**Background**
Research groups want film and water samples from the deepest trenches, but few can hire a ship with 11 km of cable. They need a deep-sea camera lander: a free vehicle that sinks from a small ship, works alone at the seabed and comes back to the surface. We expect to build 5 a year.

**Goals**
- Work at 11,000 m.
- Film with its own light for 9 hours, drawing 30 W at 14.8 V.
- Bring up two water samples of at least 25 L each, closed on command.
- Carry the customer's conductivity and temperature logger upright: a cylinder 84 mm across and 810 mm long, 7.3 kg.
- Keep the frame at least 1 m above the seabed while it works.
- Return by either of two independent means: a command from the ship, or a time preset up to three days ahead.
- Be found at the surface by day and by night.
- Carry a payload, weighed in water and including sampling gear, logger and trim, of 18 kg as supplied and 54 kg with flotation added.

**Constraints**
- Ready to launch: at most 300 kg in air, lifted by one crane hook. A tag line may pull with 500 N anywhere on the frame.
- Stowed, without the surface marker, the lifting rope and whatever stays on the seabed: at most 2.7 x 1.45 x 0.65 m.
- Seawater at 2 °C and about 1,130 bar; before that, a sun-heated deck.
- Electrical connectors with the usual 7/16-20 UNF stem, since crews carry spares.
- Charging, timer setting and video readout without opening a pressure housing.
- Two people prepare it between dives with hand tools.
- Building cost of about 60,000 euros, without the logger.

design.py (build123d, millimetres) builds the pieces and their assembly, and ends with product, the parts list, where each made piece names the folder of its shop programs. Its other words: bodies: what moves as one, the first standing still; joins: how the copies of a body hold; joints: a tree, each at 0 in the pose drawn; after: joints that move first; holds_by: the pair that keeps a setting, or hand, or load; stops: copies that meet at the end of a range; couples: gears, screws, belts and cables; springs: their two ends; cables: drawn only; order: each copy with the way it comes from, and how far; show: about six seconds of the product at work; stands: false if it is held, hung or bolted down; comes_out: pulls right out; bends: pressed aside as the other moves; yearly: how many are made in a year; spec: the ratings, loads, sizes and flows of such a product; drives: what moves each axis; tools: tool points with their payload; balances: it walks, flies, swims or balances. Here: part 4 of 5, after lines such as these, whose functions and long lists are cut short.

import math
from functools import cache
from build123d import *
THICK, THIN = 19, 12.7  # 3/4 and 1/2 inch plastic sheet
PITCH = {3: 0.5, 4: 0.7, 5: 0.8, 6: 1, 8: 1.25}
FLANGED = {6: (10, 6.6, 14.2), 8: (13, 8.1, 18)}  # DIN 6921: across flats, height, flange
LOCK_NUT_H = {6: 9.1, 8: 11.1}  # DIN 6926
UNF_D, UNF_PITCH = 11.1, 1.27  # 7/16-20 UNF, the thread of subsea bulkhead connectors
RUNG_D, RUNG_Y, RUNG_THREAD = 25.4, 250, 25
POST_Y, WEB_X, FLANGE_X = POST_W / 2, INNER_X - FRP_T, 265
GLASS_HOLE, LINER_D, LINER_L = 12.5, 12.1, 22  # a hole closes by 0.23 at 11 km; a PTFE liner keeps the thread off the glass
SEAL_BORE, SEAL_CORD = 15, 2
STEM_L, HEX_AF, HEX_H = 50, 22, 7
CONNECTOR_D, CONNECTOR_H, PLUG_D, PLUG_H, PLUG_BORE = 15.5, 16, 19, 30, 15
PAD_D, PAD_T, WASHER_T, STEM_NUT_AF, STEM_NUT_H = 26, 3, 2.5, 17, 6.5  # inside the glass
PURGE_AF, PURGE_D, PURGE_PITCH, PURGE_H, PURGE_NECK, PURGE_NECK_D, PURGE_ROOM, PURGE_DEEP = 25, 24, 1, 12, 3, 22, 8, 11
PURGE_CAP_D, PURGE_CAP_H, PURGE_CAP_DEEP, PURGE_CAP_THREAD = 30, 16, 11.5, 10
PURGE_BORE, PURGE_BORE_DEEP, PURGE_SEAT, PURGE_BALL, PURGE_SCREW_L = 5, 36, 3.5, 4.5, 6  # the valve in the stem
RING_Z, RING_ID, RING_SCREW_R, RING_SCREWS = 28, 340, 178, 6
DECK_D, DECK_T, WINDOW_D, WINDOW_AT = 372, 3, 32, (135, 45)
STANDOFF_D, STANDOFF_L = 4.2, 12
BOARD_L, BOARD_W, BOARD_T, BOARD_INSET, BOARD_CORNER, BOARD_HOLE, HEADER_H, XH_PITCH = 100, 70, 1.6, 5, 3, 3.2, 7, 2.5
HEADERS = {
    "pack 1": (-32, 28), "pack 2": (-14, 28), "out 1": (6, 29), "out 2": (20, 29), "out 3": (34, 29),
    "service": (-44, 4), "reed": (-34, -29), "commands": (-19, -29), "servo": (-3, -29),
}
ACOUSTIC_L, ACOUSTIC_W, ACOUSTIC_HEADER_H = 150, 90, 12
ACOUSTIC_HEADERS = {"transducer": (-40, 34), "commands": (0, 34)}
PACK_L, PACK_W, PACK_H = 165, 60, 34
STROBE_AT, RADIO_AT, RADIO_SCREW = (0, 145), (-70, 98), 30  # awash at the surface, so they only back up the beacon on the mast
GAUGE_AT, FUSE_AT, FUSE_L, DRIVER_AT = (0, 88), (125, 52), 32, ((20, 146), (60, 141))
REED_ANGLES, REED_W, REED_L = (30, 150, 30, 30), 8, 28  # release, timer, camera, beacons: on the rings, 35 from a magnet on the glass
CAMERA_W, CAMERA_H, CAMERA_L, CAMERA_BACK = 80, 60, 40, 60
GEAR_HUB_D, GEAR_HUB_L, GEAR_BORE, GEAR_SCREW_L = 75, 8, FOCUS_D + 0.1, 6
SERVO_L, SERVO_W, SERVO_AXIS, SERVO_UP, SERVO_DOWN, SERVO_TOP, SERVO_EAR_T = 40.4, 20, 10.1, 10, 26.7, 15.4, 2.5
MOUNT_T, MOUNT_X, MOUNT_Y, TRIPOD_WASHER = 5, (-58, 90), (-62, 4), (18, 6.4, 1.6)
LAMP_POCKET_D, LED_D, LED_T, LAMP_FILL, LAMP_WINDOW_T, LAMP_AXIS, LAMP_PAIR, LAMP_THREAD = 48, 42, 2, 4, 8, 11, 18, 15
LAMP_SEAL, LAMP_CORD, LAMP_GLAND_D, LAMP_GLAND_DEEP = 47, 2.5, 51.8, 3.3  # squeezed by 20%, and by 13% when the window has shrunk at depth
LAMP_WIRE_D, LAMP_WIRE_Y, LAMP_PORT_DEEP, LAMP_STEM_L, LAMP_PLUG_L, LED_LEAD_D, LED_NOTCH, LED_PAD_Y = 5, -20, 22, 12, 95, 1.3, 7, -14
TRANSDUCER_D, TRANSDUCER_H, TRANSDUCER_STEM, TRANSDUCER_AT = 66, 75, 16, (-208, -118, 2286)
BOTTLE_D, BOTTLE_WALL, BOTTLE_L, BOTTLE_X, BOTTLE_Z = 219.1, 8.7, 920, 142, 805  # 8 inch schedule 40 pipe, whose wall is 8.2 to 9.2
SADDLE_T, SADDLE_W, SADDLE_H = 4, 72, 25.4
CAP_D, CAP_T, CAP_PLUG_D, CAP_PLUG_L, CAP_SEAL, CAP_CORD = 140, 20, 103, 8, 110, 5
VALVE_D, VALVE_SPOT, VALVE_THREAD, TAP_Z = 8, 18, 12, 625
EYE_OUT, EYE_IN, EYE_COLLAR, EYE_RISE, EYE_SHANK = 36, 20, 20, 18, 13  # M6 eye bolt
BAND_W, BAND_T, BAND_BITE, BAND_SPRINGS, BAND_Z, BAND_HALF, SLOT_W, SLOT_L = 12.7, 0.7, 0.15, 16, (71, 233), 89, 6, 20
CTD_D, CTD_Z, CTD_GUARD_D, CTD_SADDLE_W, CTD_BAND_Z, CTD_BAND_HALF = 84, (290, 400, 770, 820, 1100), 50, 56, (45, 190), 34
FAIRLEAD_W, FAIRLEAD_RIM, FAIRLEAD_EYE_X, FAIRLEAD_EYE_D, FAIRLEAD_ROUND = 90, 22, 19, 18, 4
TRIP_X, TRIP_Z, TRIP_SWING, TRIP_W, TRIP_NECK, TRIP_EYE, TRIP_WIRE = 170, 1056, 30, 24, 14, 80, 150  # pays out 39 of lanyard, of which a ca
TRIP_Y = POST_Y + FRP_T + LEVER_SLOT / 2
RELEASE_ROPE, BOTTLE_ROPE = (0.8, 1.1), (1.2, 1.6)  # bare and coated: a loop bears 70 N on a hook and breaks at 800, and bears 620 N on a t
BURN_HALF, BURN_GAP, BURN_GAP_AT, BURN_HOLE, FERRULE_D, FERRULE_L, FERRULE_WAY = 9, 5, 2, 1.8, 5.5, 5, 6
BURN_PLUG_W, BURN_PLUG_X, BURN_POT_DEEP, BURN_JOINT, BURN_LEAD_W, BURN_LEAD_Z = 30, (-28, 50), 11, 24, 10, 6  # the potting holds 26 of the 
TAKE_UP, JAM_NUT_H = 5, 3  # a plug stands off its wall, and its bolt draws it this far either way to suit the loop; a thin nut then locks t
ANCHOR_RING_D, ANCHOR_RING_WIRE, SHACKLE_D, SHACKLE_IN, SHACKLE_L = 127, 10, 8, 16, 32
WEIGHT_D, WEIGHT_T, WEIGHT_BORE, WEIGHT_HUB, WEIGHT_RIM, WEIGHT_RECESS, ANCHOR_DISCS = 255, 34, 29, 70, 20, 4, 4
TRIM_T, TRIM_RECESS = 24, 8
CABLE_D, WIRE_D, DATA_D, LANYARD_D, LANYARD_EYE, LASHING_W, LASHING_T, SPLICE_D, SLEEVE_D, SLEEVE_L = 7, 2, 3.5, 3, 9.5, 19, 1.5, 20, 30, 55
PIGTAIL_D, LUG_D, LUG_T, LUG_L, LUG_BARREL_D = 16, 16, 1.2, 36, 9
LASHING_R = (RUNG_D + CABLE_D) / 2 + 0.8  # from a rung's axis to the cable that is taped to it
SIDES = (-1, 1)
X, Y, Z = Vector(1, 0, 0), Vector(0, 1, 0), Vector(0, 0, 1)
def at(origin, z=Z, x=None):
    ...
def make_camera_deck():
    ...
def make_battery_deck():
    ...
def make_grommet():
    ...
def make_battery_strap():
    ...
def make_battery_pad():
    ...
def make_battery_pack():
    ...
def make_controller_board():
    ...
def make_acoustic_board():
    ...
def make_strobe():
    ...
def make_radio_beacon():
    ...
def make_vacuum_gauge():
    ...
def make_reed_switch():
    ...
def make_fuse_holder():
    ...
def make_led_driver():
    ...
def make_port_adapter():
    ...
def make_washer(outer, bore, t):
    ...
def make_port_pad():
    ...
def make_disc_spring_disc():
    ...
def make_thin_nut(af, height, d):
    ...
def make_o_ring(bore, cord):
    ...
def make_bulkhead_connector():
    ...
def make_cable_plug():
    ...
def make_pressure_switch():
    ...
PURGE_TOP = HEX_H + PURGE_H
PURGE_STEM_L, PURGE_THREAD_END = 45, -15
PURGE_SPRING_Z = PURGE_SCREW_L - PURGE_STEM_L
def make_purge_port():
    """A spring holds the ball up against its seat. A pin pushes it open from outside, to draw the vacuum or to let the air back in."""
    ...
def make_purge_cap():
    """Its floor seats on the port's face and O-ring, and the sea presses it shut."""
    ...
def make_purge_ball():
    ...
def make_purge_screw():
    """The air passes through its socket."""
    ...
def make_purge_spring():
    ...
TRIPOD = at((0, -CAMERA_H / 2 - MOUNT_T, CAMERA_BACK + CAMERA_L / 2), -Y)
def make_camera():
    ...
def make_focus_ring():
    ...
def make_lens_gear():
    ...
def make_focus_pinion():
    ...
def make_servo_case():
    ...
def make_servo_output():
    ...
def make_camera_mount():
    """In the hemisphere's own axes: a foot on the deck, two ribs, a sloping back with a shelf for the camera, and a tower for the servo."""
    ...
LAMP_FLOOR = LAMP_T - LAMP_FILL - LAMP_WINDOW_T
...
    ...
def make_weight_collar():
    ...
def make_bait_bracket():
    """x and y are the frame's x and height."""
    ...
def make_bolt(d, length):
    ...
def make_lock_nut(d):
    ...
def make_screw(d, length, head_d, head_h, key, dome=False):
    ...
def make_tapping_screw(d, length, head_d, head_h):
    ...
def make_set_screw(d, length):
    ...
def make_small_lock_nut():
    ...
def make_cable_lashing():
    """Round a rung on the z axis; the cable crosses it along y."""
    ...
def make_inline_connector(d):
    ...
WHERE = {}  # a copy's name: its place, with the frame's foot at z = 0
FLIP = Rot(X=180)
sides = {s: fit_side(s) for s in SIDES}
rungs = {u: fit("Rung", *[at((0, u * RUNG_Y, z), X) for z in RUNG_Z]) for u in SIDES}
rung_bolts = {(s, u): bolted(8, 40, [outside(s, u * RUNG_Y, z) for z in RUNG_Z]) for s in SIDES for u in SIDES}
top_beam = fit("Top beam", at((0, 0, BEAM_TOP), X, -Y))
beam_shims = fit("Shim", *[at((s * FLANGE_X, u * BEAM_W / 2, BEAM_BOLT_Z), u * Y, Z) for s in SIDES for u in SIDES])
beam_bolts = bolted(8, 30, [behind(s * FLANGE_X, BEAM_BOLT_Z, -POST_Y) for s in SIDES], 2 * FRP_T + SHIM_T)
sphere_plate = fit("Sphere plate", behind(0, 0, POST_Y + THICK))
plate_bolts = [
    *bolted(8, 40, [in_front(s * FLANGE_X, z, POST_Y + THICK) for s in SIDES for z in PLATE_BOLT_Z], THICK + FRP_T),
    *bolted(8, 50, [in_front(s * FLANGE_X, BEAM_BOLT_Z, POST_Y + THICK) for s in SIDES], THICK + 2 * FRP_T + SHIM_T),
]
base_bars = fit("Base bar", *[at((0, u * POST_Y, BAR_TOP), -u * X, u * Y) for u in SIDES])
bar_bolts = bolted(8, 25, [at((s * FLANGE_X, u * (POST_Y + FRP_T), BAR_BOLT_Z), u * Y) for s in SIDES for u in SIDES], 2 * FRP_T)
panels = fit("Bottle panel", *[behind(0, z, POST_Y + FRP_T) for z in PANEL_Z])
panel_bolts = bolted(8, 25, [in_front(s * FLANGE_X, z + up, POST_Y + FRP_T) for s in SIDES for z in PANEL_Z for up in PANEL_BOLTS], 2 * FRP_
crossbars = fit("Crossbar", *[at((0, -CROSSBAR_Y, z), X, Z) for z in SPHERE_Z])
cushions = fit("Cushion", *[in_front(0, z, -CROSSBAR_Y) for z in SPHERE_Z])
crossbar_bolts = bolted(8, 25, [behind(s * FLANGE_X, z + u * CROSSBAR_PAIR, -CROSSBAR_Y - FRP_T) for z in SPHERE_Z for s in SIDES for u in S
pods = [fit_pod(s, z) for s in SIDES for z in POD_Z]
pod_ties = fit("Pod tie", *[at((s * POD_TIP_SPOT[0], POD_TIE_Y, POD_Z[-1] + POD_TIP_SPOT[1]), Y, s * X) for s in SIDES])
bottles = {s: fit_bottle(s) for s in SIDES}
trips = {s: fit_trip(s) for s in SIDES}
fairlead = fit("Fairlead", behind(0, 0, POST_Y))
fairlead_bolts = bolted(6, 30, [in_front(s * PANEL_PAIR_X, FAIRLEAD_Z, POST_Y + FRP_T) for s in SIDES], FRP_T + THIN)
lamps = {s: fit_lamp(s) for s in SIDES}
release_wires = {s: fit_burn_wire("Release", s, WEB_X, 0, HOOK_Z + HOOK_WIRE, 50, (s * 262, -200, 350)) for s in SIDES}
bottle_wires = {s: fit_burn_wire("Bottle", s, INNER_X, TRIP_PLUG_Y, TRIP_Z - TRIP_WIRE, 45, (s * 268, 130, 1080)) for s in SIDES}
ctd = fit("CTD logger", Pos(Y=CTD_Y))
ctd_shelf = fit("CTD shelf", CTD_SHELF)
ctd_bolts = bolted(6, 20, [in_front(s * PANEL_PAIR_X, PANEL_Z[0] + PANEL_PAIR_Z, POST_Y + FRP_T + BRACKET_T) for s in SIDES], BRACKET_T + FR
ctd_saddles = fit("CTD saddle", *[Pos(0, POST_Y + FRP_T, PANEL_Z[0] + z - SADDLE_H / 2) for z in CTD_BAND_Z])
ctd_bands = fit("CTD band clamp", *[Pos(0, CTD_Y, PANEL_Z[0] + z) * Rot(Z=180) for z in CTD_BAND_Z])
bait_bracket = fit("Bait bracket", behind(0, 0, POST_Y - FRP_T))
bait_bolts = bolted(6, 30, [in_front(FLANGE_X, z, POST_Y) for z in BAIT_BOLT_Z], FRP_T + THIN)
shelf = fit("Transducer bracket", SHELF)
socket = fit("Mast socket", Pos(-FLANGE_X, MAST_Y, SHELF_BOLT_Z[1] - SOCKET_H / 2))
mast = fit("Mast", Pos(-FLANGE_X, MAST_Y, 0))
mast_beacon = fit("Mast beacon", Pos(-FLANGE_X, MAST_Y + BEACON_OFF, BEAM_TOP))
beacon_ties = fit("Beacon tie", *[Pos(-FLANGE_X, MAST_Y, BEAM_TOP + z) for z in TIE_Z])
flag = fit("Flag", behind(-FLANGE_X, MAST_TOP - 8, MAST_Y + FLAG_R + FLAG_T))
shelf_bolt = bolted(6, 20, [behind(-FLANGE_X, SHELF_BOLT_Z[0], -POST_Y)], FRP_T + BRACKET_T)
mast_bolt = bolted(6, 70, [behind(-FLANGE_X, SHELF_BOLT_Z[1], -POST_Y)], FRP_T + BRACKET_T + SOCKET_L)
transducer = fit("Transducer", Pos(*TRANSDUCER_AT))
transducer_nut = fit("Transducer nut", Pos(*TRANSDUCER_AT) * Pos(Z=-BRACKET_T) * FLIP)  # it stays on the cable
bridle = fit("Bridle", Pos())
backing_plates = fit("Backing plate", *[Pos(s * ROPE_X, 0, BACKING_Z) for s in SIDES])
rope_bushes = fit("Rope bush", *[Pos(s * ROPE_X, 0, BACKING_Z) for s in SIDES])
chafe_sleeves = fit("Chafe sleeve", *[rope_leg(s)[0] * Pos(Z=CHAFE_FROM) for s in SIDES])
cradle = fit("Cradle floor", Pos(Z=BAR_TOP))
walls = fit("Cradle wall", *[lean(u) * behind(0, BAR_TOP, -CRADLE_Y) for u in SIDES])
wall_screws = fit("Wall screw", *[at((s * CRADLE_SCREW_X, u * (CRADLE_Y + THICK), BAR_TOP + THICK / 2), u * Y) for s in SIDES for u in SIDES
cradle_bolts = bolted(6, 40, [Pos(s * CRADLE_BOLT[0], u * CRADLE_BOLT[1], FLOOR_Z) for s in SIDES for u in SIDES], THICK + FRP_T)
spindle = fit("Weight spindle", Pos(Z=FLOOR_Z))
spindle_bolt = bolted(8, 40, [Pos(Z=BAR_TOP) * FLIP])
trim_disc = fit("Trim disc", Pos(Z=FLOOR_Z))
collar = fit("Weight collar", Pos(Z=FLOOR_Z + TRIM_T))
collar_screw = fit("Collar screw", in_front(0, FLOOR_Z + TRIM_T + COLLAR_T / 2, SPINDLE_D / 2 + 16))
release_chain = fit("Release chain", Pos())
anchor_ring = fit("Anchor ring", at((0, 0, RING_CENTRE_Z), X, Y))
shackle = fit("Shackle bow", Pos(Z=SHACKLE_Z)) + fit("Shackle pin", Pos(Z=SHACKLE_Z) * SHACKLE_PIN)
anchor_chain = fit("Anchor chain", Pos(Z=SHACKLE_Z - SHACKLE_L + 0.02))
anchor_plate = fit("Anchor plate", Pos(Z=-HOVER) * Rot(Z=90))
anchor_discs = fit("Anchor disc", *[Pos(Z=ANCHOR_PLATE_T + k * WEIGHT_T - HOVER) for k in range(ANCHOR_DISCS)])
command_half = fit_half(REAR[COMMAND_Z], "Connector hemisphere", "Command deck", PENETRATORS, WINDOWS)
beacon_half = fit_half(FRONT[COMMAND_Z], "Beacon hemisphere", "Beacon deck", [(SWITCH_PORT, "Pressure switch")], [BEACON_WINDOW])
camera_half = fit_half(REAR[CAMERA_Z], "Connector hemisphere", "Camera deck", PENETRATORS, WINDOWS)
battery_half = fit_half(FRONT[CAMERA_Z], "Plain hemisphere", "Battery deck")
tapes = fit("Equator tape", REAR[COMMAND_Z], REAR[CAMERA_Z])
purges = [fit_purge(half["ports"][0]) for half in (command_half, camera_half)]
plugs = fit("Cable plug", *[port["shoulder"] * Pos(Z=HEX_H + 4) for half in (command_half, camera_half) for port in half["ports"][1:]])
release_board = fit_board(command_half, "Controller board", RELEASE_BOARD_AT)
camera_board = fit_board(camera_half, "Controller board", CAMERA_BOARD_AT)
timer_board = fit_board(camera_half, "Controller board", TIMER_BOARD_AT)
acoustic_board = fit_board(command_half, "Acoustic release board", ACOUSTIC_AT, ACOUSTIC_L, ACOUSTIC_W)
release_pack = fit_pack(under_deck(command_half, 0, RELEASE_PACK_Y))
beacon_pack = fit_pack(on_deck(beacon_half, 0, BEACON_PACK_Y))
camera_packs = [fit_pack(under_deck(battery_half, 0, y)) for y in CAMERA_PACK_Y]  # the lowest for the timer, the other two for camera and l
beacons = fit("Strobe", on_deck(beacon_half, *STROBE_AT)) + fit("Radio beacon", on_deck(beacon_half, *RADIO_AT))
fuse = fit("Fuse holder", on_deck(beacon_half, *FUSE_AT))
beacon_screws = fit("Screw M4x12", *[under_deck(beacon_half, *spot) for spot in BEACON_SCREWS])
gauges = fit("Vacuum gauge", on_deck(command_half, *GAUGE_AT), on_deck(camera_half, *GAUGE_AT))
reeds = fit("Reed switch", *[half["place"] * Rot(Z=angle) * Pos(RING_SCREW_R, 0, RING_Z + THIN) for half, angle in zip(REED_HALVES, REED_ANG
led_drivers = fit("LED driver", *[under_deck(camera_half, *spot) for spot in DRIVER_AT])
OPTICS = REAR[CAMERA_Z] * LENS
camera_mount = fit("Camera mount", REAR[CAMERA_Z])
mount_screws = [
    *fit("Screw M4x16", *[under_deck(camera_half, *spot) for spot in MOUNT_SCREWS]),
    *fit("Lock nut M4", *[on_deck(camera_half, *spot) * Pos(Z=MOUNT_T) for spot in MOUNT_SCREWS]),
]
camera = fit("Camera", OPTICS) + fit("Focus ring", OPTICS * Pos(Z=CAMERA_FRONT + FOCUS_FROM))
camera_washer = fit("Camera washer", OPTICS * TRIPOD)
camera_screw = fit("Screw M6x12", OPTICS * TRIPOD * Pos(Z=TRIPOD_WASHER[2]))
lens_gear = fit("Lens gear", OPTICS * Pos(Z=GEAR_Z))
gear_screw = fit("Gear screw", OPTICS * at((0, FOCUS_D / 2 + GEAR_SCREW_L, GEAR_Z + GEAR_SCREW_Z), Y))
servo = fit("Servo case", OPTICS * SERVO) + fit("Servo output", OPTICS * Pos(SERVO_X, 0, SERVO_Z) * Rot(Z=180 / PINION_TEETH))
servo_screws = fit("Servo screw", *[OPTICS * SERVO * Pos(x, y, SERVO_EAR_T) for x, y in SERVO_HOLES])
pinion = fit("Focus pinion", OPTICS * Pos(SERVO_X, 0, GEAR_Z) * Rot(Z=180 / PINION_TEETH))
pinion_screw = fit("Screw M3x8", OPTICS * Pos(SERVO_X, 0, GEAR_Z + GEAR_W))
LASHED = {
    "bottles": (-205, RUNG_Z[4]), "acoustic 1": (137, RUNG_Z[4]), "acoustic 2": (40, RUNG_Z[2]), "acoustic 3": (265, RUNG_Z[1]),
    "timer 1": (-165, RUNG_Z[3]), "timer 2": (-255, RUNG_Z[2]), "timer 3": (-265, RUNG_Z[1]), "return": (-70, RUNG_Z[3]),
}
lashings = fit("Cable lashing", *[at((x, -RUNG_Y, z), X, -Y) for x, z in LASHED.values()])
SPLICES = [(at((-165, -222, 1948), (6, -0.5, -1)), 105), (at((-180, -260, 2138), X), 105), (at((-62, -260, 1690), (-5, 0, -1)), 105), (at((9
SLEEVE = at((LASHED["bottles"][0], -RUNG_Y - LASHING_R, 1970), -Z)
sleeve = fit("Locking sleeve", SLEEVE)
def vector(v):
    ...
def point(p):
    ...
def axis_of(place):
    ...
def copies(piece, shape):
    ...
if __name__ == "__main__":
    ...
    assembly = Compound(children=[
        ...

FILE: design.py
        *copies("Camera deck", make_camera_deck()),  # Camera deck
        *copies("Battery deck", make_battery_deck()),  # Battery deck
        *copies("Grommet", make_grommet()),  # Grommet
        *copies("Battery pack", make_battery_pack()),  # Battery pack
        *copies("Battery pad", make_battery_pad()),  # Battery pad
        *copies("Battery strap", make_battery_strap()),  # Battery strap
        *copies("Controller board", make_controller_board()),  # Controller board
        *copies("Acoustic release board", make_acoustic_board()),  # Acoustic release board
        *copies("Standoff", make_washer(STANDOFF_D, 3, STANDOFF_L)),  # Standoff
        *copies("Strobe", make_strobe()),  # Strobe
        *copies("Radio beacon", make_radio_beacon()),  # Radio beacon
        *copies("Vacuum gauge", make_vacuum_gauge()),  # Vacuum gauge
        *copies("Reed switch", make_reed_switch()),  # Reed switch
        *copies("Fuse holder", make_fuse_holder()),  # Fuse holder
        *copies("LED driver", make_led_driver()),  # LED driver
        *copies("Port adapter", make_port_adapter()),  # Port adapter
        *copies("Port liner", make_washer(LINER_D, UNF_D, LINER_L)),  # Port liner
        *copies("Port O-ring", make_o_ring(SEAL_BORE, SEAL_CORD)),  # Port O-ring
        *copies("Port pad", make_port_pad()),  # Port pad
        *copies("Port washer", make_washer(24, 13, WASHER_T)),  # Port washer
        *copies("Disc spring", make_disc_spring_disc()),  # Disc spring
        *copies("Port nut", make_thin_nut(STEM_NUT_AF, STEM_NUT_H, UNF_D)),  # Port nut
        *copies("Bulkhead connector", make_bulkhead_connector()),  # Bulkhead connector
        *copies("Cable plug", make_cable_plug()),  # Cable plug
        *copies("Pressure switch", make_pressure_switch()),  # Pressure switch
        *copies("Purge port", make_purge_port()),  # Purge port
        *copies("Purge ball", make_purge_ball()),  # Purge ball
        *copies("Purge spring", make_purge_spring()),  # Purge spring
        *copies("Purge screw", make_purge_screw()),  # Purge screw
        *copies("Purge cap", make_purge_cap()),  # Purge cap
        *copies("Camera mount", make_camera_mount()),  # Camera mount
        *copies("Camera", make_camera()),  # Camera
        *copies("Focus ring", make_focus_ring()),  # Focus ring
        *copies("Lens gear", make_lens_gear()),  # Lens gear
        *copies("Focus pinion", make_focus_pinion()),  # Focus pinion
        *copies("Servo case", make_servo_case()),  # Servo case
        *copies("Servo output", make_servo_output()),  # Servo output
        *copies("Lamp mount", make_lamp_mount()),  # Lamp mount
        *copies("Lamp body", make_lamp_body()),  # Lamp body
        *copies("LED array", make_led_array()),  # LED array
        *copies("Lamp window", make_lamp_window()),  # Lamp window
        *copies("Lamp potting", make_lamp_potting()),  # Lamp potting
        *copies("Lamp O-ring", make_o_ring(LAMP_SEAL, LAMP_CORD)),  # Lamp O-ring
        *copies("Lamp bezel", make_lamp_bezel()),  # Lamp bezel
        *copies("Lamp connector", make_lamp_connector()),  # Lamp connector
        *copies("Transducer bracket", make_transducer_bracket()),  # Transducer bracket
        *copies("Transducer", make_transducer()),  # Transducer
        *copies("Transducer nut", make_thin_nut(22, 6, TRANSDUCER_STEM)),  # Transducer nut
        *copies("Mast socket", make_mast_socket()),  # Mast socket
        *copies("Mast", make_mast()),  # Mast
        *copies("Mast beacon", make_mast_beacon()),  # Mast beacon
        *copies("Beacon tie", make_beacon_tie()),  # Beacon tie
        *copies("Flag", make_flag()),  # Flag
        *copies("Bridle", make_bridle()),  # Bridle
        *copies("Backing plate", make_backing_plate()),  # Backing plate
        *copies("Rope bush", make_rope_bush()),  # Rope bush
        *copies("Chafe sleeve", make_chafe_sleeve()),  # Chafe sleeve
        *copies("Bottle panel", make_bottle_panel()),  # Bottle panel
        *copies("Bottle tube", make_bottle_tube()),  # Bottle tube
        *copies("Bottle end", make_bottle_end()),  # Bottle end
        *copies("Bottle saddle", make_bottle_saddle()),  # Bottle saddle
        *copies("Cap clevis", make_cap_clevis()),  # Cap clevis
        *copies("Bottle cap", make_bottle_cap()),  # Bottle cap
        *copies("Cap handle", make_cap_handle()),  # Cap handle
        *copies("Cap O-ring", make_o_ring(CAP_SEAL, CAP_CORD)),  # Cap O-ring
        *copies("Eye bolt", make_eye_bolt()),  # Eye bolt
        *copies("Bottle spring", make_bottle_spring()),  # Bottle spring
        *copies("Bottle valve", make_valve(20)),  # Bottle valve
        *copies("Sampling tap", make_valve(34)),  # Sampling tap
        *copies("Slot band clamp", make_band_clamp(BOTTLE_D, BAND_HALF)),  # Slot band clamp
        *copies("Tab band clamp", make_band_clamp(BOTTLE_D, SADDLE_W / 2)),  # Tab band clamp
        *copies("CTD band clamp", make_band_clamp(CTD_D, CTD_BAND_HALF)),  # CTD band clamp
        *copies("CTD saddle", make_ctd_saddle()),  # CTD saddle
        *copies("CTD shelf", make_ctd_shelf()),  # CTD shelf
        *copies("CTD logger", make_ctd()),  # CTD logger
        *copies("Left trip block", make_left_trip_block()),  # Left trip block
        *copies("Right trip block", make_right_trip_block()),  # Right trip block
        *copies("Trip lever", make_trip_lever()),  # Trip lever
        *copies("Cocking pin", make_cocking_pin()),  # Cocking pin
        *copies("Cocking ring", make_cocking_ring()),  # Cocking ring
        *copies("Fairlead", make_fairlead()),  # Fairlead
        *copies("Release block", make_release_block()),  # Release block
        *copies("Release hook", make_release_hook()),  # Release hook
        *copies("Pivot pin", make_pivot_pin()),  # Pivot pin
        *copies("Pin clip", make_e_clip()),  # Pin clip
        *copies("Thimble", make_thimble()),  # Thimble
        *copies("Roll pin", make_roll_pin()),  # Roll pin
        *copies("Burn wire plug", make_burn_wire_plug()),  # Burn wire plug
        *copies("Plug potting", make_plug_potting()),  # Plug potting
        *copies("Release burn wire", make_release_burn_wire()),  # Release burn wire
        *copies("Bottle burn wire", make_bottle_burn_wire()),  # Bottle burn wire
        *copies("Return electrode", make_return_electrode()),  # Return electrode
        *copies("Release ferrule", make_washer(FERRULE_D, RELEASE_ROPE[0], FERRULE_L)),  # Release ferrule
        *copies("Bottle ferrule", make_washer(FERRULE_D, BOTTLE_ROPE[0], FERRULE_L)),  # Bottle ferrule
        *copies("Cable lug", make_cable_lug()),  # Cable lug
        *copies("Release chain", make_release_chain()),  # Release chain
        *copies("Anchor ring", make_anchor_ring()),  # Anchor ring
        *copies("Shackle bow", make_shackle_bow()),  # Shackle bow
        *copies("Shackle pin", make_shackle_pin()),  # Shackle pin
        *copies("Anchor chain", make_anchor_chain()),  # Anchor chain
        *copies("Anchor plate", make_anchor_plate()),  # Anchor plate
        *copies("Anchor disc", make_iron_disc(WEIGHT_T, WEIGHT_RECESS)),  # Anchor disc
        *copies("Trim disc", make_iron_disc(TRIM_T, TRIM_RECESS)),  # Trim disc
        *copies("Cradle floor", make_cradle_floor()),  # Cradle floor
        *copies("Cradle wall", make_cradle_wall()),  # Cradle wall
        *copies("Weight spindle", make_weight_spindle()),  # Weight spindle
        *copies("Weight collar", make_weight_collar()),  # Weight collar
        *copies("Bait bracket", make_bait_bracket()),  # Bait bracket
        *copies("Cable lashing", make_cable_lashing()),  # Cable lashing
        *copies("Locking sleeve", make_inline_connector(SLEEVE_D)),  # Locking sleeve
        *copies("Pigtail connector", make_inline_connector(PIGTAIL_D)),  # Pigtail connector
        *copies("Lock nut M8", make_lock_nut(8)),  # Lock nut M8
        *copies("Lock nut M6", make_lock_nut(6)),  # Lock nut M6
        *copies("Jam nut", make_thin_nut(10, JAM_NUT_H, 6)),  # Jam nut
        *copies("Lock nut M4", make_small_lock_nut()),  # Lock nut M4
        *copies("Screw M3x8", make_screw(3, 8, 5.5, 3, 2.5)),  # Screw M3x8
        *copies("Screw M4x12", make_screw(4, 12, 7, 4, 3)),  # Screw M4x12
        *copies("Screw M4x16", make_screw(4, 16, 7.6, 2.2, 2.5, dome=True)),  # Screw M4x16
        *copies("Screw M5x20", make_screw(5, 20, 8.5, 5, 4)),  # Screw M5x20
        *copies("Screw M5x40", make_screw(5, 40, 8.5, 5, 4)),  # Screw M5x40
        *copies("Camera washer", make_washer(*TRIPOD_WASHER)),  # Camera washer
        *copies("Screw M6x12", make_screw(6, 12, 10.5, 3.3, 4, dome=True)),  # Screw M6x12
        *copies("Screw M6x40", make_screw(6, 40, 10.5, 3.3, 4, dome=True)),  # Screw M6x40
        *copies("Pod screw", make_screw(6, 30, 10.5, 3.3, 4, dome=True)),  # Pod screw
        *copies("Wall screw", make_tapping_screw(4.8, 38, 9.1, 4)),  # Wall screw
        *copies("Servo screw", make_tapping_screw(2.9, 9.5, 5.5, 2.4)),  # Servo screw
        *copies("Gear screw", make_set_screw(3, GEAR_SCREW_L)),  # Gear screw
        *copies("Collar screw", make_set_screw(6, 16)),  # Collar screw
        *copies("Bolt M8x25", make_bolt(8, 25)),  # Bolt M8x25
        *copies("Bolt M8x30", make_bolt(8, 30)),  # Bolt M8x30
        *copies("Bolt M8x35", make_bolt(8, 35)),  # Bolt M8x35
        *copies("Bolt M8x40", make_bolt(8, 40)),  # Bolt M8x40
        *copies("Bolt M8x45", make_bolt(8, 45)),  # Bolt M8x45
        *copies("Bolt M8x50", make_bolt(8, 50)),  # Bolt M8x50
        *copies("Bolt M8x55", make_bolt(8, 55)),  # Bolt M8x55
        *copies("Bolt M6x20", make_bolt(6, 20)),  # Bolt M6x20
        *copies("Bolt M6x30", make_bolt(6, 30)),  # Bolt M6x30
        *copies("Bolt M6x35", make_bolt(6, 35)),  # Bolt M6x35
        *copies("Bolt M6x40", make_bolt(6, 40)),  # Bolt M6x40
        *copies("Bolt M6x45", make_bolt(6, 45)),  # Bolt M6x45
        *copies("Bolt M6x50", make_bolt(6, 50)),  # Bolt M6x50
        *copies("Bolt M6x70", make_bolt(6, 70)),  # Bolt M6x70
    ])


# ================================================================ the product
WHITE, OLIVE, PALE, GREY, BLACK, STEEL = "#f2f0ea plastic", "#6b6a42 plastic", "#e6dcc6 plastic", "#2e3033 plastic", "black plastic", "stainless steel"
FIBREGLASS = "PBT-GF30"
TITANIUM, TITANIUM_5 = "titanium grade 2", "titanium grade 5"
SS316, ALLOY = "stainless steel 316", "aluminium 5052-H32"


def thread(male, d, pitch, start, end):
    return {"male": male, "d": d, "pitch": pitch, "from": vector(start), "to": vector(end)}


def made(material, finish, **more):
    return {"material": material, "finish": finish, **more}


def bought(what, material, finish, grams=None, *threads, **more):
    return {"bought": what, "material": material, "finish": finish, **({"grams": grams} if grams else {}), **({"threads": list(threads)} if threads else {}), **more}


def standard(what):
    return {"bought": what, "material": SS316, "finish": STEEL}


STEM = thread(True, UNF_D, UNF_PITCH, (0, 0, -4), (0, 0, -STEM_L))
HADAL = "1380 bar"  # the 20000 psi class: the sea at 11000 m is 1130 bar, and the closed spheres are proof-tested at 1240
GLASS = "borosilicate glass hemisphere 432 x 23, ground equator, 11000 m"
COCKING_PIN = "detent pin 8 x 30 with ring, stainless, 30 kN double shear"
SHACKLE = "screw-pin D shackle 8 mm, 500 kg"
CAMERA, SERVO_UNIT = "video camera 14.8 V 4 W with manual-focus lens", "hobby servo standard 55 g, metal gears, potentiometer, 5 V, 1 N m"
pieces = {
    "Lower side plate": made("HDPE", WHITE), "Upper side plate": made("HDPE", WHITE), "Sphere plate": made("HDPE", WHITE),
    "Pod plate": made("HDPE", WHITE), "Lamp mount": made("HDPE", WHITE), "Mast socket": made("HDPE", WHITE), "Bait bracket": made("HDPE", WHITE),
    "Cradle floor": made("HDPE", WHITE), "Cradle wall": made("HDPE", WHITE), "Left trip block": made("HDPE", WHITE), "Right trip block": made("HDPE", WHITE),
    "Left post": made(FIBREGLASS, OLIVE), "Right post": made(FIBREGLASS, OLIVE), "Top beam": made(FIBREGLASS, OLIVE), "Base bar": made(FIBREGLASS, OLIVE),
    "Crossbar": made(FIBREGLASS, OLIVE), "Pod channel": made(FIBREGLASS, OLIVE), "Bottle panel": made(FIBREGLASS, OLIVE),
    "Rung": made(FIBREGLASS, PALE), "Mast": made(FIBREGLASS, WHITE),
    "Pod spacer": made("acetal (POM)", WHITE), "Release block": made("acetal (POM)", BLACK), "Fairlead": made("acetal (POM)", BLACK), "Port pad": made("acetal (POM)", WHITE),
    "Thimble": made("acetal (POM)", WHITE), "Rope bush": made("acetal (POM)", BLACK), "Shim": made("acetal (POM)", WHITE),
    "Weight spindle": made("PVC", "#b9b6ac plastic"), "Weight collar": made("acetal (POM)", BLACK),
    "Lens gear": made("acetal (POM)", BLACK), "Focus pinion": made("acetal (POM)", WHITE), "Camera mount": made("PA12", BLACK),
    "Inner ring": made("PVC", "#77787a plastic"), "Bottle tube": made("PVC", GREY), "Bottle end": made("PVC", GREY), "Bottle cap": made("PVC", GREY),
    "Cap handle": made(FIBREGLASS, GREY), "Cap clevis": made("PVC", GREY), "Bottle saddle": made("PVC", GREY), "CTD saddle": made("PVC", GREY), "Burn wire plug": made("PVC", GREY),
    "Crossbar bracket": made(SS316, STEEL), "Transducer bracket": made(SS316, STEEL), "CTD shelf": made(SS316, STEEL), "Release hook": made(SS316, STEEL), "Trip lever": made(SS316, STEEL),
    "Pivot pin": made(SS316, STEEL), "Return electrode": made(SS316, STEEL), "Anchor plate": made("mild steel S235", "steel"),
    "Bottle spring": made("stainless steel 304", STEEL), "Purge spring": made("stainless steel 304", STEEL),
    "Command deck": made(ALLOY, "black anodised"), "Beacon deck": made(ALLOY, "black anodised"), "Camera deck": made(ALLOY, "black anodised"), "Battery deck": made(ALLOY, "black anodised"),
    "Backing plate": made("aluminium 6061-T6", "black anodised"),
    "Battery strap": made(ALLOY, "aluminium"), "Lamp body": made("aluminium 6061-T6", "#8c7a5c anodised"), "Lamp bezel": made(ALLOY, "#8c7a5c anodised"), "Lamp window": made("acrylic", "clear"),
    "Port adapter": made(TITANIUM_5, "titanium"),
    "Purge port": made(TITANIUM_5, "titanium", threads=[thread(True, UNF_D, UNF_PITCH, (0, 0, PURGE_THREAD_END), (0, 0, -PURGE_STEM_L)), thread(True, PURGE_D, PURGE_PITCH, (0, 0, HEX_H + PURGE_NECK), (0, 0, PURGE_TOP - PURGE_NECK)),
                                                       thread(False, 6, PITCH[6], (0, 0, -PURGE_STEM_L), (0, 0, PURGE_SPRING_Z + 2))]),
    "Purge cap": made(TITANIUM_5, "titanium", threads=[thread(False, PURGE_D, PURGE_PITCH, (0, 0, 0), (0, 0, PURGE_CAP_THREAD))]),
    "Cushion": made("felt", "#3a3a3a felt"), "Battery pad": made("foam", "black foam"), "Flag": made("fabric", "#5fe03c fabric"),
    "Controller board": made("FR4", "green"),
    "Connector hemisphere": bought(GLASS + ", five ports", "glass", "clear", 13400),
    "Beacon hemisphere": bought(GLASS + ", one port", "glass", "clear", 13450),
    "Plain hemisphere": bought(GLASS, "glass", "clear", 13480),
    "Float": bought("sealed borosilicate glass float 254 x 12, 11000 m", "glass", "clear", 4930),
    "Ring bedding": bought("flexible polyurethane adhesive, a bead 2 mm thick", "TPU", BLACK, 36),
    "Plug potting": bought("polyurethane potting compound for subsea cables", "TPU", BLACK, 4),
    "Lamp potting": bought("clear, soft polyurethane potting compound, poured under vacuum", "TPU", "clear", 6),
    "Grommet": bought("rubber grommet for a 32 mm hole, 32 x 25, 3 mm panel", "rubber", "black rubber", 4.5, flexible=True),
    "Equator tape": bought("butyl sealing strip under three turns of 50 mm PVC tape", "PVC", BLACK, 100, flexible=True),
    "Battery pack": bought("lithium polymer battery 4S 14.8 V 10 Ah with protection and balancing board, thermistor and keyed plug", "lithium polymer", "#30343c plastic", 780),
    "Acoustic release board": bought("acoustic release and ranging module 14.8 V 0.1 W", "FR4", "#1f6b3a plastic", 140),
    "Strobe": bought("recovery strobe 14.8 V 2 W with driver", "PC", "white plastic", 90, thread(False, 4, 0.7, (0, 0, 0), (0, 0, 12))),
    "Radio beacon": bought("VHF and GPS radio beacon 14.8 V 1 W", "ABS", "#b8bcc0 plastic", 160, *[thread(False, 4, 0.7, (s * RADIO_SCREW, 0, 0), (s * RADIO_SCREW, 0, 12)) for s in SIDES]),
    "Mast beacon": bought("self-contained recovery beacon, strobe and VHF, with its own cells and water switch, 11000 m", TITANIUM, "#dcdcd8 paint", 450),
    "Pod tie": bought("cable tie 7.6 x 120, weatherproof nylon", "PA6", BLACK, 2),
    "Beacon tie": bought("cable tie 7.6 x 200, weatherproof nylon", "PA6", BLACK, 3),
    "Vacuum gauge": bought("aneroid vacuum gauge 40 mm, 0 to 1 bar absolute", "brass", "white paint", 45),
    "Reed switch": bought("latching magnetic reed switch 50 V 0.5 A", "ABS", BLACK, 4),
    "Fuse holder": bought("in-line mini blade fuse holder with a 2 A fuse", "PA6", BLACK, 9),
    "LED driver": bought("constant-current LED driver module 14.8 V 1 A", "ABS", BLACK, 16),
    "Bulkhead connector": bought(f"wet-mate bulkhead connector in a titanium body, 6 pins 5 A, 7/16-20, {HADAL}", TITANIUM, "#b8975a titanium", 42, STEM),
    "Cable plug": bought(f"wet-mate cable plug 6 pins 5 A, keyed, moulded on its cable, {HADAL}", "rubber CR", "black rubber", 12),
    "Pressure switch": bought(f"surface pressure switch in a titanium body, 3 bar 30 V 1 A, 7/16-20, {HADAL}", TITANIUM, "titanium", 80, STEM),
    "Port nut": bought("thin hex nut 7/16-20 UNF, brass", "brass", "brass", 8, thread(False, UNF_D, UNF_PITCH, (0, 0, 0), (0, 0, STEM_NUT_H))),
    "Port washer": standard("ISO7089 M12"),
    "Camera washer": bought("large washer ISO 7093 M6, 18 x 1.6, stainless A4", SS316, STEEL, 2.8),
    "Disc spring": bought("disc spring DIN 2093 A, 25 x 12.2 x 1.5, 2930 N", "stainless spring steel 301", STEEL, 4.4),
    "Port O-ring": {"bought": f"ORING {SEAL_BORE}x{SEAL_CORD}", "material": "rubber NBR", "finish": "black rubber"},
    "Cap O-ring": {"bought": f"ORING {CAP_SEAL}x{CAP_CORD}", "material": "silicone", "finish": "black rubber"},  # 40 Shore A, which the spring squeezes by 14%, until the cap meets the bottle's end
    "Lamp O-ring": {"bought": f"ORING {LAMP_SEAL}x{LAMP_CORD}", "material": "rubber NBR", "finish": "black rubber"},
    "Port liner": bought("PTFE heat-shrink tube, 0.5 wall, shrunk on the stem", "PTFE", WHITE, 0.9),
    "Purge ball": bought("valve ball 4.5 mm, 80 Shore A", "rubber NBR", "black rubber", 0.06),
    "Purge screw": bought("hollow lock screw M6 x 6, stainless A4, with locking patch", SS316, STEEL, 0.9, thread(True, 6, PITCH[6], (0, 0, 0), (0, 0, -PURGE_SCREW_L))),
    "Standoff": {"bought": f"STANDOFF M3x{STANDOFF_L}"},
    "Camera": bought(CAMERA, "aluminium", BLACK, 420, thread(False, 6, 1, TRIPOD.position + Y * MOUNT_T, TRIPOD.position + Y * (MOUNT_T + 9))),
    "Focus ring": bought(CAMERA, "aluminium", BLACK, 40),
    "Servo case": bought(SERVO_UNIT, "PA6-GF30", BLACK, 53.8),
    "Servo output": bought(SERVO_UNIT, "brass", "brass", 1.2, thread(False, 3, 0.5, (0, 0, SERVO_TOP), (0, 0, SERVO_TOP - 5.5))),
    "LED array": bought("COB LED array 12 V 12 W on an aluminium core", "aluminium", "#ffd23c plastic", 8),
    "Lamp connector": bought(f"wet-mate connector pair 2 pins 10 A with locking sleeve, 7/16-20, {HADAL}", "rubber CR on titanium", BLACK, 75, thread(True, UNF_D, UNF_PITCH, (0, 0, 0), (0, 0, -LAMP_STEM_L))),
    "Transducer": bought("acoustic release transducer 12 kHz, 11000 m", "polyurethane", BLACK, 600, thread(True, TRANSDUCER_STEM, 1.5, (0, 0, 0), (0, 0, -22))),

    "Transducer nut": bought("hex lock nut M16x1.5, stainless A4", SS316, STEEL, 10, thread(False, TRANSDUCER_STEM, 1.5, (0, 0, 0), (0, 0, 6))),
    "CTD logger": bought("self-contained CTD and oxygen logger in a full-ocean-depth titanium housing, 11000 m, proof-tested to 1240 bar", TITANIUM, "#9a9c9e titanium", 7300),
    "Bridle": bought("two-leg polyester rope bridle 12 mm, spliced eye, 2500 kg", "polyester rope", "#d8332a fabric", 190),
    "Chafe sleeve": bought("self-amalgamating chafe tape wound on the rope", "rubber EPDM", "black rubber", 45),
    "Eye bolt": bought("eye bolt M6, 75 kg, stainless A4", SS316, STEEL, 50, thread(True, 6, 1, (0, 0, 0), (0, 0, -EYE_SHANK))),
    "Bottle valve": bought("water bottle vent and drain valve M8 with O-ring", "acetal (POM)", WHITE, 7, thread(True, VALVE_D, PITCH[8], (0, 0, 0), (0, 0, 3 - VALVE_THREAD))),
    "Sampling tap": bought("water bottle sampling tap M8 with O-ring", "acetal (POM)", "#4a74b4 plastic", 9, thread(True, VALVE_D, PITCH[8], (0, 0, 0), (0, 0, 3 - VALVE_THREAD))),
    "Slot band clamp": bought("constant-tension worm-drive band clamp 12.7 mm with disc springs, 230 to 260, stainless A4", SS316, STEEL, 85, flexible=True),
    "Tab band clamp": bought("constant-tension worm-drive band clamp 12.7 mm with disc springs, 210 to 240, stainless A4", SS316, STEEL, 80, flexible=True),
    "CTD band clamp": bought("constant-tension worm-drive band clamp 12.7 mm with disc springs, 90 to 110, stainless A4", SS316, STEEL, 52, flexible=True),  # its springs follow the 0.7 that its path loses at depth
    "Release chain": bought("link chain DIN763 6 x 42, 19 links, 225 kg", "mild steel", "blackened steel", 490),
    "Anchor chain": bought("link chain DIN763 6 x 42, 17 links, 225 kg", "mild steel", "blackened steel", 440),
    "Anchor ring": bought("welded ring 127 x 10", "mild steel", "zinc steel", 227),
    "Shackle bow": bought(SHACKLE, "mild steel", "zinc steel", 50, thread(False, SHACKLE_D, PITCH[8], SHACKLE_PIN.position - X * SHACKLE_IN / 2, SHACKLE_PIN.position - X * SHACKLE_HALF)),
    "Shackle pin": bought(SHACKLE, "mild steel", "zinc steel", 20, thread(True, SHACKLE_D, PITCH[8], (0, 0, 2 - SHACKLE_IN / 2), (0, 0, -SHACKLE_HALF))),
    "Cable lashing": bought("self-amalgamating tape 19 mm, wound round rung and cable", "rubber EPDM", "black rubber", 4),
    "Locking sleeve": bought(f"in-line wet-mate connector pair with locking sleeve, 4 pins 10 A, {HADAL}", "rubber CR", "#d8332a plastic", 45),
    "Pigtail connector": bought(f"in-line wet-mate connector pair, 1 pin 10 A, moulded on its cables, {HADAL}", "rubber CR", "black rubber", 18),
    "Release burn wire": bought("nylon-coated wire rope 7 x 7, 0.8 to 1.1 mm, stainless 316, limp, 450 N", SS316, STEEL, 0.4, flexible=True),
    "Bottle burn wire": bought("nylon-coated wire rope 7 x 7, 1.2 to 1.6 mm, stainless 316, limp, 1000 N", SS316, STEEL, 1.8, flexible=True),
    "Release ferrule": bought("crimped stop sleeve for 0.8 mm wire rope", "copper", "tin", 1),
    "Bottle ferrule": bought("crimped stop sleeve for 1.2 mm wire rope", "copper", "tin", 1),
    "Roll pin": bought("slotted spring pin ISO 8752 2.5 x 16, stainless A4", SS316, STEEL, 0.4, flexible=True),
    "Cocking pin": bought(COCKING_PIN, SS316, STEEL, 19.1), "Cocking ring": bought(COCKING_PIN, SS316, STEEL, 1.45),
    "Cable lug": bought("tinned ring terminal M8, sealed with adhesive heat-shrink", "copper", "tin", 5),
    "Anchor disc": bought("cast iron barbell plate 25 lb", "cast iron", "black paint", 11300),
    "Trim disc": bought("cast iron barbell plate 5 kg", "cast iron", "black paint", 5000),
    "Pin clip": standard("DIN6799 6"), "Lock nut M4": standard("ISO10511 M4"), "Jam nut": standard("ISO4035 M6"),
    **{f"Screw {size}": standard(f"ISO4762 {size}") for size in ("M3x8", "M4x12", "M5x20", "M5x40")},
    **{f"Screw {size}": standard(f"ISO7380 {size}") for size in ("M4x16", "M6x12", "M6x40")},
    "Pod screw": {"bought": "ISO7380 M6x30", "material": "PA6", "finish": WHITE},
    "Wall screw": standard("TAPPING 4.8x38"), "Servo screw": standard("TAPPING 2.9x9.5"), "Gear screw": standard("ISO4026 M3x6"), "Collar screw": standard("ISO4026 M6x16"),
    **{f"Lock nut M{d}": bought(f"flanged nylon-insert lock nut DIN 6926 M{d}, stainless A4", SS316, STEEL, None, thread(False, d, PITCH[d], (0, 0, 0), (0, 0, LOCK_NUT_H[d]))) for d in FLANGED},
    **{f"Bolt M{d}x{length}": bought(f"hex flange bolt DIN 6921 M{d} x {length}, stainless A4, with locking patch", SS316, STEEL, None, thread(True, d, PITCH[d], (0, 0, 0), (0, 0, -length)))
       for d, lengths in ((8, (25, 30, 35, 40, 45, 50, 55)), (6, (20, 30, 35, 40, 45, 50, 70))) for length in lengths},
}
for name, piece in pieces.items():
    if "bought" not in piece:
        piece["folder"] = name.lower().replace(" ", "_")

HAND = {-1: "left", 1: "right"}
HOOK = {-1: "timer release hook", 1: "acoustic release hook"}
CAPS = {(s, up): (f"{HAND[s]} {level} cap", end) for s in SIDES for (up, level), end in zip(((1, "top"), (-1, "bottom")), bottles[s]["ends"])}
HALVES = (command_half, beacon_half, camera_half, battery_half)
BOARDS = ((command_half, release_board), (command_half, acoustic_board), (camera_half, camera_board), (camera_half, timer_board))


def joined(these, those, how):
    return [[this, that, how] for this in these for that in those]


def hinge(name, place, axis, limits, **more):
    return {"name": name, "type": "hinge", "on": "frame", "moves": name, "at": point(place), "axis": vector(axis), "range": limits, **more}


def spring_end(end):
    return point((end["mouth"] * Pos(SPRING_END)).position)


def cable(d, finish, start, *way, end, bodies=("frame", "frame"), held=1):
    """start and end: places whose z is the way in which the cable leaves them. On the way, a place is passed along its z, a point smoothly.
    held: how many of the last places move with the second body."""
    stations = [start, *way, end * FLIP]
    spots = [stop.position if isinstance(stop, Location) else Vector(stop) for stop in stations]
    through = []
    for k, (stop, spot) in enumerate(zip(stations, spots)):
        heading = axis_of(stop) if isinstance(stop, Location) else (spot - spots[k - 1]).normalized() + (spots[k + 1] - spot).normalized()
        through.append(["frame", point(spot), vector(heading.normalized())])
    through[0][0] = bodies[0]
    for station in through[-held:]:
        station[0] = bodies[1]
    return {"d": d, "finish": finish, "through": through}


def sea_cable(start, *way, end):
    return cable(CABLE_D, "black rubber", start, *way, end=end)


def wire(half, colour, start, *way, end, d=WIRE_D):
    """Inside a sphere, the way is given in the hemisphere's axes."""
    return cable(d, f"{colour} plastic", start, *[half["place"] * stop if isinstance(stop, Location) else (half["place"] * Pos(*stop)).position for stop in way], end=end)


def cores(line, colours, across, gap=0, way=1):
    """Cores side by side along the way of one wire. across: how they lie at its start, or with way = -1 at its end."""
    stations, middle = [], (len(colours) - 1) / 2
    for body, spot, heading in line["through"][::way]:
        across = (across - Vector(heading) * across.dot(Vector(heading))).normalized()
        stations.append((body, Vector(spot), across * (line["d"] + gap), heading))
    return [
        {"d": line["d"], "finish": f"{colour} plastic", "through": [[body, vector(spot + (k - middle) * aside), heading] for body, spot, aside, heading in stations[::way]]}
        for k, colour in enumerate(colours)
    ]


def ribbon(half, colours, start, *way, end):
    """From a socket, the first core on its pin 1."""
    return cores(wire(half, "", start, *way, end=end), colours, Plane(start).x_dir, XH_PITCH - WIRE_D)


def pair(half, colour, start, *way, end):
    """A wire with its black return."""
    return cores(wire(half, "", start, *way, end=end), (colour, "black"), Plane(start).x_dir)


def feed(half, colour, start, *way, end):
    """The same into a socket, the coloured core on its pin 1."""
    return cores(wire(half, "", start, *way, end=end), (colour, "black"), Plane(end).x_dir, way=-1)


def led_leads(s):
    body = lamps[s]["body"][0]
    pads = terminal(body, (0, LED_PAD_Y, LAMP_FLOOR + LED_T + LED_LEAD_D / 2), -Y)
    return cores(cable(LED_LEAD_D, "", terminal(lamps[s]["plug"][0], (0, 0, -LAMP_STEM_L), -Z), *[terminal(body, (0, LAMP_WIRE_Y, z)) for z in (LAMP_AXIS + 4.5, LAMP_FLOOR - 1.5)], end=pads), ("red", "black"), X)


def plug_end(k):
    return WHERE[plugs[k]] * Pos(Z=PLUG_H)


def lashed(name):
    x, z = LASHED[name]
    return [at((x, -RUNG_Y - LASHING_R, z + up * RUNG_D / 2), -Z) for up in (1, -1)]


def spliced(k):
    place, length = SPLICES[k]
    return place, place * Pos(Z=length)


def connector_end(link):
    return WHERE[link["connector"][0]] * FLIP


def pigtail(link, *way):
    """Its jacket, and the core that runs on to a ferrule."""
    plug = WHERE[link["plug"][0]]
    return [
        sea_cable(WHERE[link["connector"][0]] * Pos(Z=SLEEVE_L), *way, plug * BURN_LEAD * Pos(Z=BURN_PLUG_X[1] - BURN_JOINT) * FLIP, end=plug * BURN_LEAD),
        cable(WIRE_D, "red plastic", plug * BURN_CORE, end=plug * BURN_CORE * Pos(Z=BURN_CORE_L) * FLIP),
    ]


def to_bottle(s):
    return (s * 236, 45, 1378), (s * 250, 112, 1320)


def to_electrode(s):
    return at((s * 268, -42, 1276), -Z)


def electrode_end(s):
    return terminal(sides[s]["lug"][0], (LUG_L, 0, LUG_BARREL_D / 2), X)


def to_lamp(s):
    return at((s * 178, -180, 1450), (0, 0.5, -1)), at((s * 210, -132, 1412), (s, 0.4, 0))


def lamp_end(s):
    return WHERE[lamps[s]["plug"][0]] * Pos(Z=LAMP_PLUG_L)


def header(board, name, pin=0):
    """pin: -1 or 1 for one pin of two."""
    spot, height = (ACOUSTIC_HEADERS[name], ACOUSTIC_HEADER_H) if board is acoustic_board else (HEADERS[name], HEADER_H)
    return board["seat"] * Pos(*spot, BOARD_T + height) * Pos(X=pin * XH_PITCH / 2)


def stem(half, k):
    return half["ports"][k]["shoulder"] * Pos(Z=-STEM_L) * FLIP


def pack_end(pack, s, y=22):
    return WHERE[pack["pack"][0]] * at((s * PACK_L / 2, y, PACK_H / 2), s * X)


def window(s, angle, way=1):
    """Through a grommet, toward the pole or back. angle: where in its bore the lead lies, from outboard."""
    x, y = s * (WINDOW_AT[0] + 7 * math.cos(math.radians(angle))), WINDOW_AT[1] + 7 * math.sin(math.radians(angle))
    return [at((x, y, RING_Z - DECK_T / 2 + way * up), way * Z) for up in (-5, 5)]


def slack(x, y, z, r=24, rise=6):
    """One turn of spare lead, so that a deck can be lifted out, or a sphere opened and its halves laid side by side, before anything is unplugged."""
    out = math.copysign(1, x)
    return [at((x + out * r * math.cos(a), y + r * math.sin(a), z + rise * (a / math.tau + 0.25)), (-out * math.sin(a), math.cos(a), 0)) for a in (k * math.pi / 2 for k in range(-1, 5))]


def terminal(name, spot, way=Z):
    return WHERE[name] * at(spot, way)


def reed_end(k, s=0):
    return terminal(reeds[k], (-REED_W / 2, s * REED_L / 4, REED_W / 2), -X)


def lanyard(s, up):
    """Braided high-modulus line, 580 N when cocked: from the trip lever's eye through the fairlead to a served eye that hooks into the notch in a cap's tail."""
    name, end = CAPS[s, up]
    eye = at((s * (TRIP_X - TRIP_W / 2), TRIP_Y, FAIRLEAD_EYE_Z), -s * X)
    seat = (WHERE[end["handle"][0]] * Pos(TAIL_SEAT + Z * THIN / 2)).position
    x, y, z = FAIRLEAD_EYE_X + 1, POST_Y - THIN / 2, FAIRLEAD_EYE_Z + 2 * up
    way = [at((s * (x + 18), TRIP_Y, z), -s * X), at((s * x, y, z), -Y), at((s * x, y - 20, z + 24 * up), (0, -0.25, up))]
    round_tail = lambda across, rise, heading: at(seat + Y * across + up * rise * Z, heading)
    splice = round_tail(10, -65, (0, -0.2, up))
    loop = [round_tail(LANYARD_EYE, -4.5, up * Z), round_tail(0, LANYARD_EYE - 4.5, -Y), round_tail(-LANYARD_EYE, -4.5, -up * Z), round_tail(-LANYARD_EYE, -24, -up * Z)]
    return cable(LANYARD_D, "white plastic", eye, *way, splice, *loop, end=splice * Pos(Z=2), bodies=(f"{HAND[s]} trip lever", name), held=len(loop) + 1)


# Four rails from protected 4S lithium packs at 14.8 V. On a board each pack has its own 5 A fuse and diode, a reed switch works the main transistor
# through the glass, and each output has a resettable fuse, so that a fault on one leaves the others alive:
#   release, one pack and the beacons' pack in reserve, 2.5 A: the release driver feeds the acoustic module (0.1 W, transducer on command port 1) and, at its
#     commands, burns the right release wire (out 1, port 4) and the bottles' wires (out 2 and 3, port 2). The sea round each bare gap limits it to 0.8 A,
#     and returns it to the right electrode (port 3)
#   timer, one pack, 0.8 A: the 99 hour quartz timer burns the left release wire (out 1, camera port 1); return by the left electrode (port 2)
#   camera, two packs, 3 A: the camera controller switches the camera (out 1, 0.3 A) and two LED drivers (out 2 and 3, 1 A each; lamps on ports 3 and 4),
#     and its 5 V, 2 A converter feeds the focus servo, which has its own potentiometer and stalls at 1.2 A
#   beacons, one pack, 0.2 A: a 2 A fuse, a reed switch, and the pressure switch that connects strobe and radio at the surface
# On deck, a service cable takes the place of a sea cable: four spare pins charge a board's packs through diodes, read their voltage and set its times
# (release: command port 3; timer: camera port 2; camera: port 3), and four of camera port 4 read out the video. The spheres stay shut between dives.
# There is no brake and no stop button: a magnet on the reed switch turns a rail off.
cables = [
    sea_cable(at(Vector(TRANSDUCER_AT) - Z * 55, -Z), (-218, -150, 2110), (-212, -205, 1990), *spliced(0), (10, -256, 1962), (44, -274, 2045), (22, -284, 2145), (-55, -284, 2194), at((-178, -270, 2198), -X),
              at((-211, -264, 2168), -Z), *spliced(1), (-38, -266, 2170), (-62, -290, 2225), (-122, -282, 2246), end=plug_end(0)),
    sea_cable(plug_end(1), (-112, -276, 2066), (-180, -276, 2058), *lashed("bottles"), end=SLEEVE * FLIP),
    sea_cable(SLEEVE * Pos(Z=SLEEVE_L), (-222, -240, 1830), (-238, -160, 1740), (-236, -95, 1590), (-236, -20, 1445), *to_bottle(-1), end=connector_end(bottle_wires[-1])),
    sea_cable(SLEEVE * Pos(Z=SLEEVE_L), (-192, -228, 1820), (-205, -165, 1700), (-186, -150, 1520), (-120, -180, 1392), (0, -205, 1378), (48, -262, 1398), *spliced(3), (205, -264, 1400), (228, -190, 1374), (235, -30, 1384),
              *to_bottle(1), end=connector_end(bottle_wires[1])),
    sea_cable(plug_end(2), (118, -266, 2064), (185, -215, 2052), (228, -120, 2000), (244, -58, 1900), at((270, -56, 1760), -Z), to_electrode(1), end=electrode_end(1)),
    sea_cable(plug_end(3), (122, -280, 2240), (74, -296, 2208), (86, -278, 2140), (130, -268, 2066), *lashed("acoustic 1"), (100, -270, 1850), (25, -268, 1735), *spliced(2),
              (-202, -268, 1615), (-178, -240, 1505), (-105, -218, 1440), (-15, -222, 1355), (34, -236, 1200), *lashed("acoustic 2"),
              (105, -236, 950), (225, -170, 800), (260, -236, 590), *lashed("acoustic 3"), end=connector_end(release_wires[1])),
    sea_cable(plug_end(4), (-166, -260, 1757), (-226, -274, 1712), (-262, -266, 1620), (-236, -264, 1520), *lashed("timer 1"), (-176, -250, 1320), (-240, -246, 1170), *lashed("timer 2"), (-268, -225, 760), *lashed("timer 3"), end=connector_end(release_wires[-1])),
    sea_cable(plug_end(5), (-84, -274, 1556), *lashed("return"), (-104, -232, 1362), (-205, -140, 1358), (-238, -66, 1345), to_electrode(-1), end=electrode_end(-1)),
    sea_cable(plug_end(6), (112, -268, 1574), (168, -232, 1536), *to_lamp(1), end=lamp_end(1)),
    sea_cable(plug_end(7), (156, -256, 1788), (112, -252, 1850), (-10, -246, 1862), (-165, -246, 1818), (-232, -250, 1762), (-218, -254, 1680), (-196, -246, 1580), *to_lamp(-1), end=lamp_end(-1)),
    *[part for s in SIDES for part in pigtail(release_wires[s], (s * 248, -168, 232), at((s * 236, -80, 228), Y), at((s * 252, -22, 218), (s, 1, -0.5))) + pigtail(bottle_wires[s])],
    *[cable(SPLICE_D, "black rubber", spliced(k)[0], end=spliced(k)[1] * FLIP) for k in range(len(SPLICES))],  # moulded on their cables
    # command sphere
    *feed(command_half, "red", pack_end(release_pack, 1, -22), (100, -66, 4), (92, 20, 8), (76, 88, -4), (48, 103, -11), end=header(release_board, "pack 1")),
    *feed(command_half, "red", pack_end(beacon_pack, -1, -22), (114, -42, -50), *[at((WINDOW_AT[0], -WINDOW_AT[1], z - RING_Z)) for z in (-4, 6)], (118, -58, -6), (110, -92, -2), *slack(135, -84, 0), (166, 0, -8), (146, 86, -12), (80, 122, -13), (28, 112, -12),
          end=header(release_board, "pack 2")),
    *ribbon(command_half, ("red", "black", "grey", "violet", "green"), header(release_board, "commands"), (10, 29, -13), end=header(acoustic_board, "commands")),
    *feed(command_half, "white", reed_end(0), (136, 66, 48), *window(1, 90, -1), (112, 48, -4), (52, 46, -11), end=header(release_board, "reed")),
    *pair(command_half, "blue", header(acoustic_board, "transducer"), (24, 0, -14), (-60, 6, -15), (-112, 36, -8), *window(-1, 180), (-108, 44, 82), (-76, 42, 122), end=stem(command_half, 1)),
    wire(command_half, "red", header(release_board, "out 1", -1), (8, 92, -14), (80, 66, -14), (122, 54, -6), *window(1, 20), (116, 46, 84), (76, 42, 122), end=stem(command_half, 4)),
    wire(command_half, "black", header(release_board, "out 1", 1), (6, 86, -11), (80, 58, -11), (120, 42, -4), *window(1, -50), (112, 6, 86), (52, -42, 130), end=stem(command_half, 3)),
    wire(command_half, "yellow", header(release_board, "out 2", -1), (-34, 90, -12), (-116, 54, -8), *window(-1, 60), (-114, 8, 88), (-50, -42, 132), end=stem(command_half, 2)),
    wire(command_half, "orange", header(release_board, "out 3", -1), (-48, 92, -9), (-116, 46, -5), *window(-1, -60), (-110, 2, 84), (-48, -44, 130), end=stem(command_half, 2)),
    wire(command_half, "grey", header(release_board, "service"), (62, 72, -12), (108, 50, -8), *window(1, 200), (102, 4, 80), (46, -42, 128), end=stem(command_half, 3), d=DATA_D),
    wire(beacon_half, "red", pack_end(beacon_pack, 1), end=terminal(fuse[0], (0, -FUSE_L / 2, 6), -Y)),
    wire(beacon_half, "red", terminal(fuse[0], (0, FUSE_L / 2, 6), Y), (112, 88, 36), *slack(74, 70, 38, 22)[2:], *slack(74, 70, 44, 22)[2:], (112, 92, 58), (134, 72, 46), end=reed_end(3, -1)),
    wire(beacon_half, "white", reed_end(3, 1), (112, 88, 70), (40, 56, 108), end=stem(beacon_half, 0)),
    wire(beacon_half, "yellow", stem(beacon_half, 0), (10, 50, 112), *slack(30, 50, 92, 22, -6), *slack(30, 50, 80, 22, -6)[3:], (40, 92, 58), (12, 104, 38), end=terminal(beacons[0], (6, -21, 10), -Y)),
    wire(beacon_half, "orange", stem(beacon_half, 0), (-10, 44, 112), *slack(-36, 36, 100, 22, -6), *slack(-36, 36, 88, 22, -6)[3:], (-66, 52, 62), (-64, 52, 44), end=terminal(beacons[1], (8, -22.5, 13), -Y)),
    wire(beacon_half, "black", pack_end(beacon_pack, -1, 25), (-98, 30, 42), (-24, 62, 36), end=terminal(beacons[0], (-6, -21, 10), -Y)),
    wire(beacon_half, "black", pack_end(beacon_pack, -1, 20), (-106, 24, 48), (-84, 52, 46), end=terminal(beacons[1], (-8, -22.5, 13), -Y)),
    # camera sphere
    *feed(camera_half, "red", pack_end(camera_packs[0], 1, -22), *slack(-135, -66, -4), (-168, 20, -4), (-140, 104, -10), (-80, 134, -12), (-36, 124, -12), end=header(timer_board, "pack 1")),
    *feed(camera_half, "red", pack_end(camera_packs[1], -1), *slack(138, -48, -2), (172, 20, 2), (152, 92, -6), (104, 116, -11), end=header(camera_board, "pack 1")),
    *feed(camera_half, "red", pack_end(camera_packs[2], -1), *slack(138, 14, -8, rise=-6), (150, 78, -16), (110, 104, -16), (82, 110, -12), end=header(camera_board, "pack 2")),
    *feed(camera_half, "white", reed_end(1), (-136, 66, 48), *window(-1, 90, -1), (-112, 52, -4), (-36, 58, -11), end=header(timer_board, "reed")),
    *feed(camera_half, "white", reed_end(2), (136, 66, 48), *window(1, 90, -1), (118, 56, -4), (98, 59, -8), end=header(camera_board, "reed")),
    wire(camera_half, "red", header(timer_board, "out 1", -1), (-72, 104, -10), (-124, 60, -6), *window(-1, 20), (-116, 46, 84), (-76, 42, 122), end=stem(camera_half, 1)),
    wire(camera_half, "black", header(timer_board, "out 1", 1), (-68, 100, -13), (-120, 50, -8), *window(-1, -50), (-112, 6, 86), (-60, -38, 128), end=stem(camera_half, 2)),
    wire(camera_half, "grey", header(timer_board, "service"), (-28, 84, -9), (-108, 54, -8), *window(-1, 200), (-102, 4, 80), (-54, -36, 124), end=stem(camera_half, 2), d=DATA_D),
    *pair(camera_half, "grey", header(camera_board, "out 1"), (58, 102, -12), (116, 60, -8), *window(1, 150), (96, 48, 66), (10, 44, 104), end=OPTICS * at((-15, CAMERA_H / 2, CAMERA_BACK + CAMERA_L / 2), Y)),
    *ribbon(camera_half, ("black", "red", "orange"), header(camera_board, "servo"), (72, 54, -11), (116, 46, -6), *window(1, 210), (116, 20, 58), (96, -30, 76), end=terminal(servo[0], (0, SERVO_W / 2, -20), Y)),
    *pair(camera_half, "yellow", header(camera_board, "out 2"), (41, 129, -8), end=terminal(led_drivers[1], (-10, 0, 12))),
    *pair(camera_half, "yellow", header(camera_board, "out 3"), (14, 132, -9), end=terminal(led_drivers[0], (-10, 0, 12))),
    *pair(camera_half, "blue", terminal(led_drivers[0], (10, 0, 12)), (46, 154, -4), (104, 128, 0), (136, 74, 0), *window(1, 30), (118, 48, 86), (76, 42, 122), end=stem(camera_half, 4)),
    *pair(camera_half, "blue", terminal(led_drivers[1], (10, 0, 12)), (86, 134, -2), (128, 96, 6), (146, 58, 2), *window(1, -30), (124, 10, 90), (80, -10, 132), (54, -34, 138), end=stem(camera_half, 3)),
    wire(camera_half, "grey", header(camera_board, "service"), (110, 76, -12), (128, 52, -6), *window(1, -90), (112, 14, 86), (70, 0, 128), (48, -30, 138), end=stem(camera_half, 3), d=DATA_D),
    wire(camera_half, "green", OPTICS * at((15, CAMERA_H / 2, CAMERA_BACK + CAMERA_L / 2), Y), (8, 20, 106), *slack(30, 52, 112, rise=8), *slack(30, 52, 120, rise=8)[3:5], (56, 30, 122), end=stem(camera_half, 4), d=DATA_D),
    *[lead for s in SIDES for lead in led_leads(s)],
    *[lanyard(s, up) for s, up in CAPS],
]
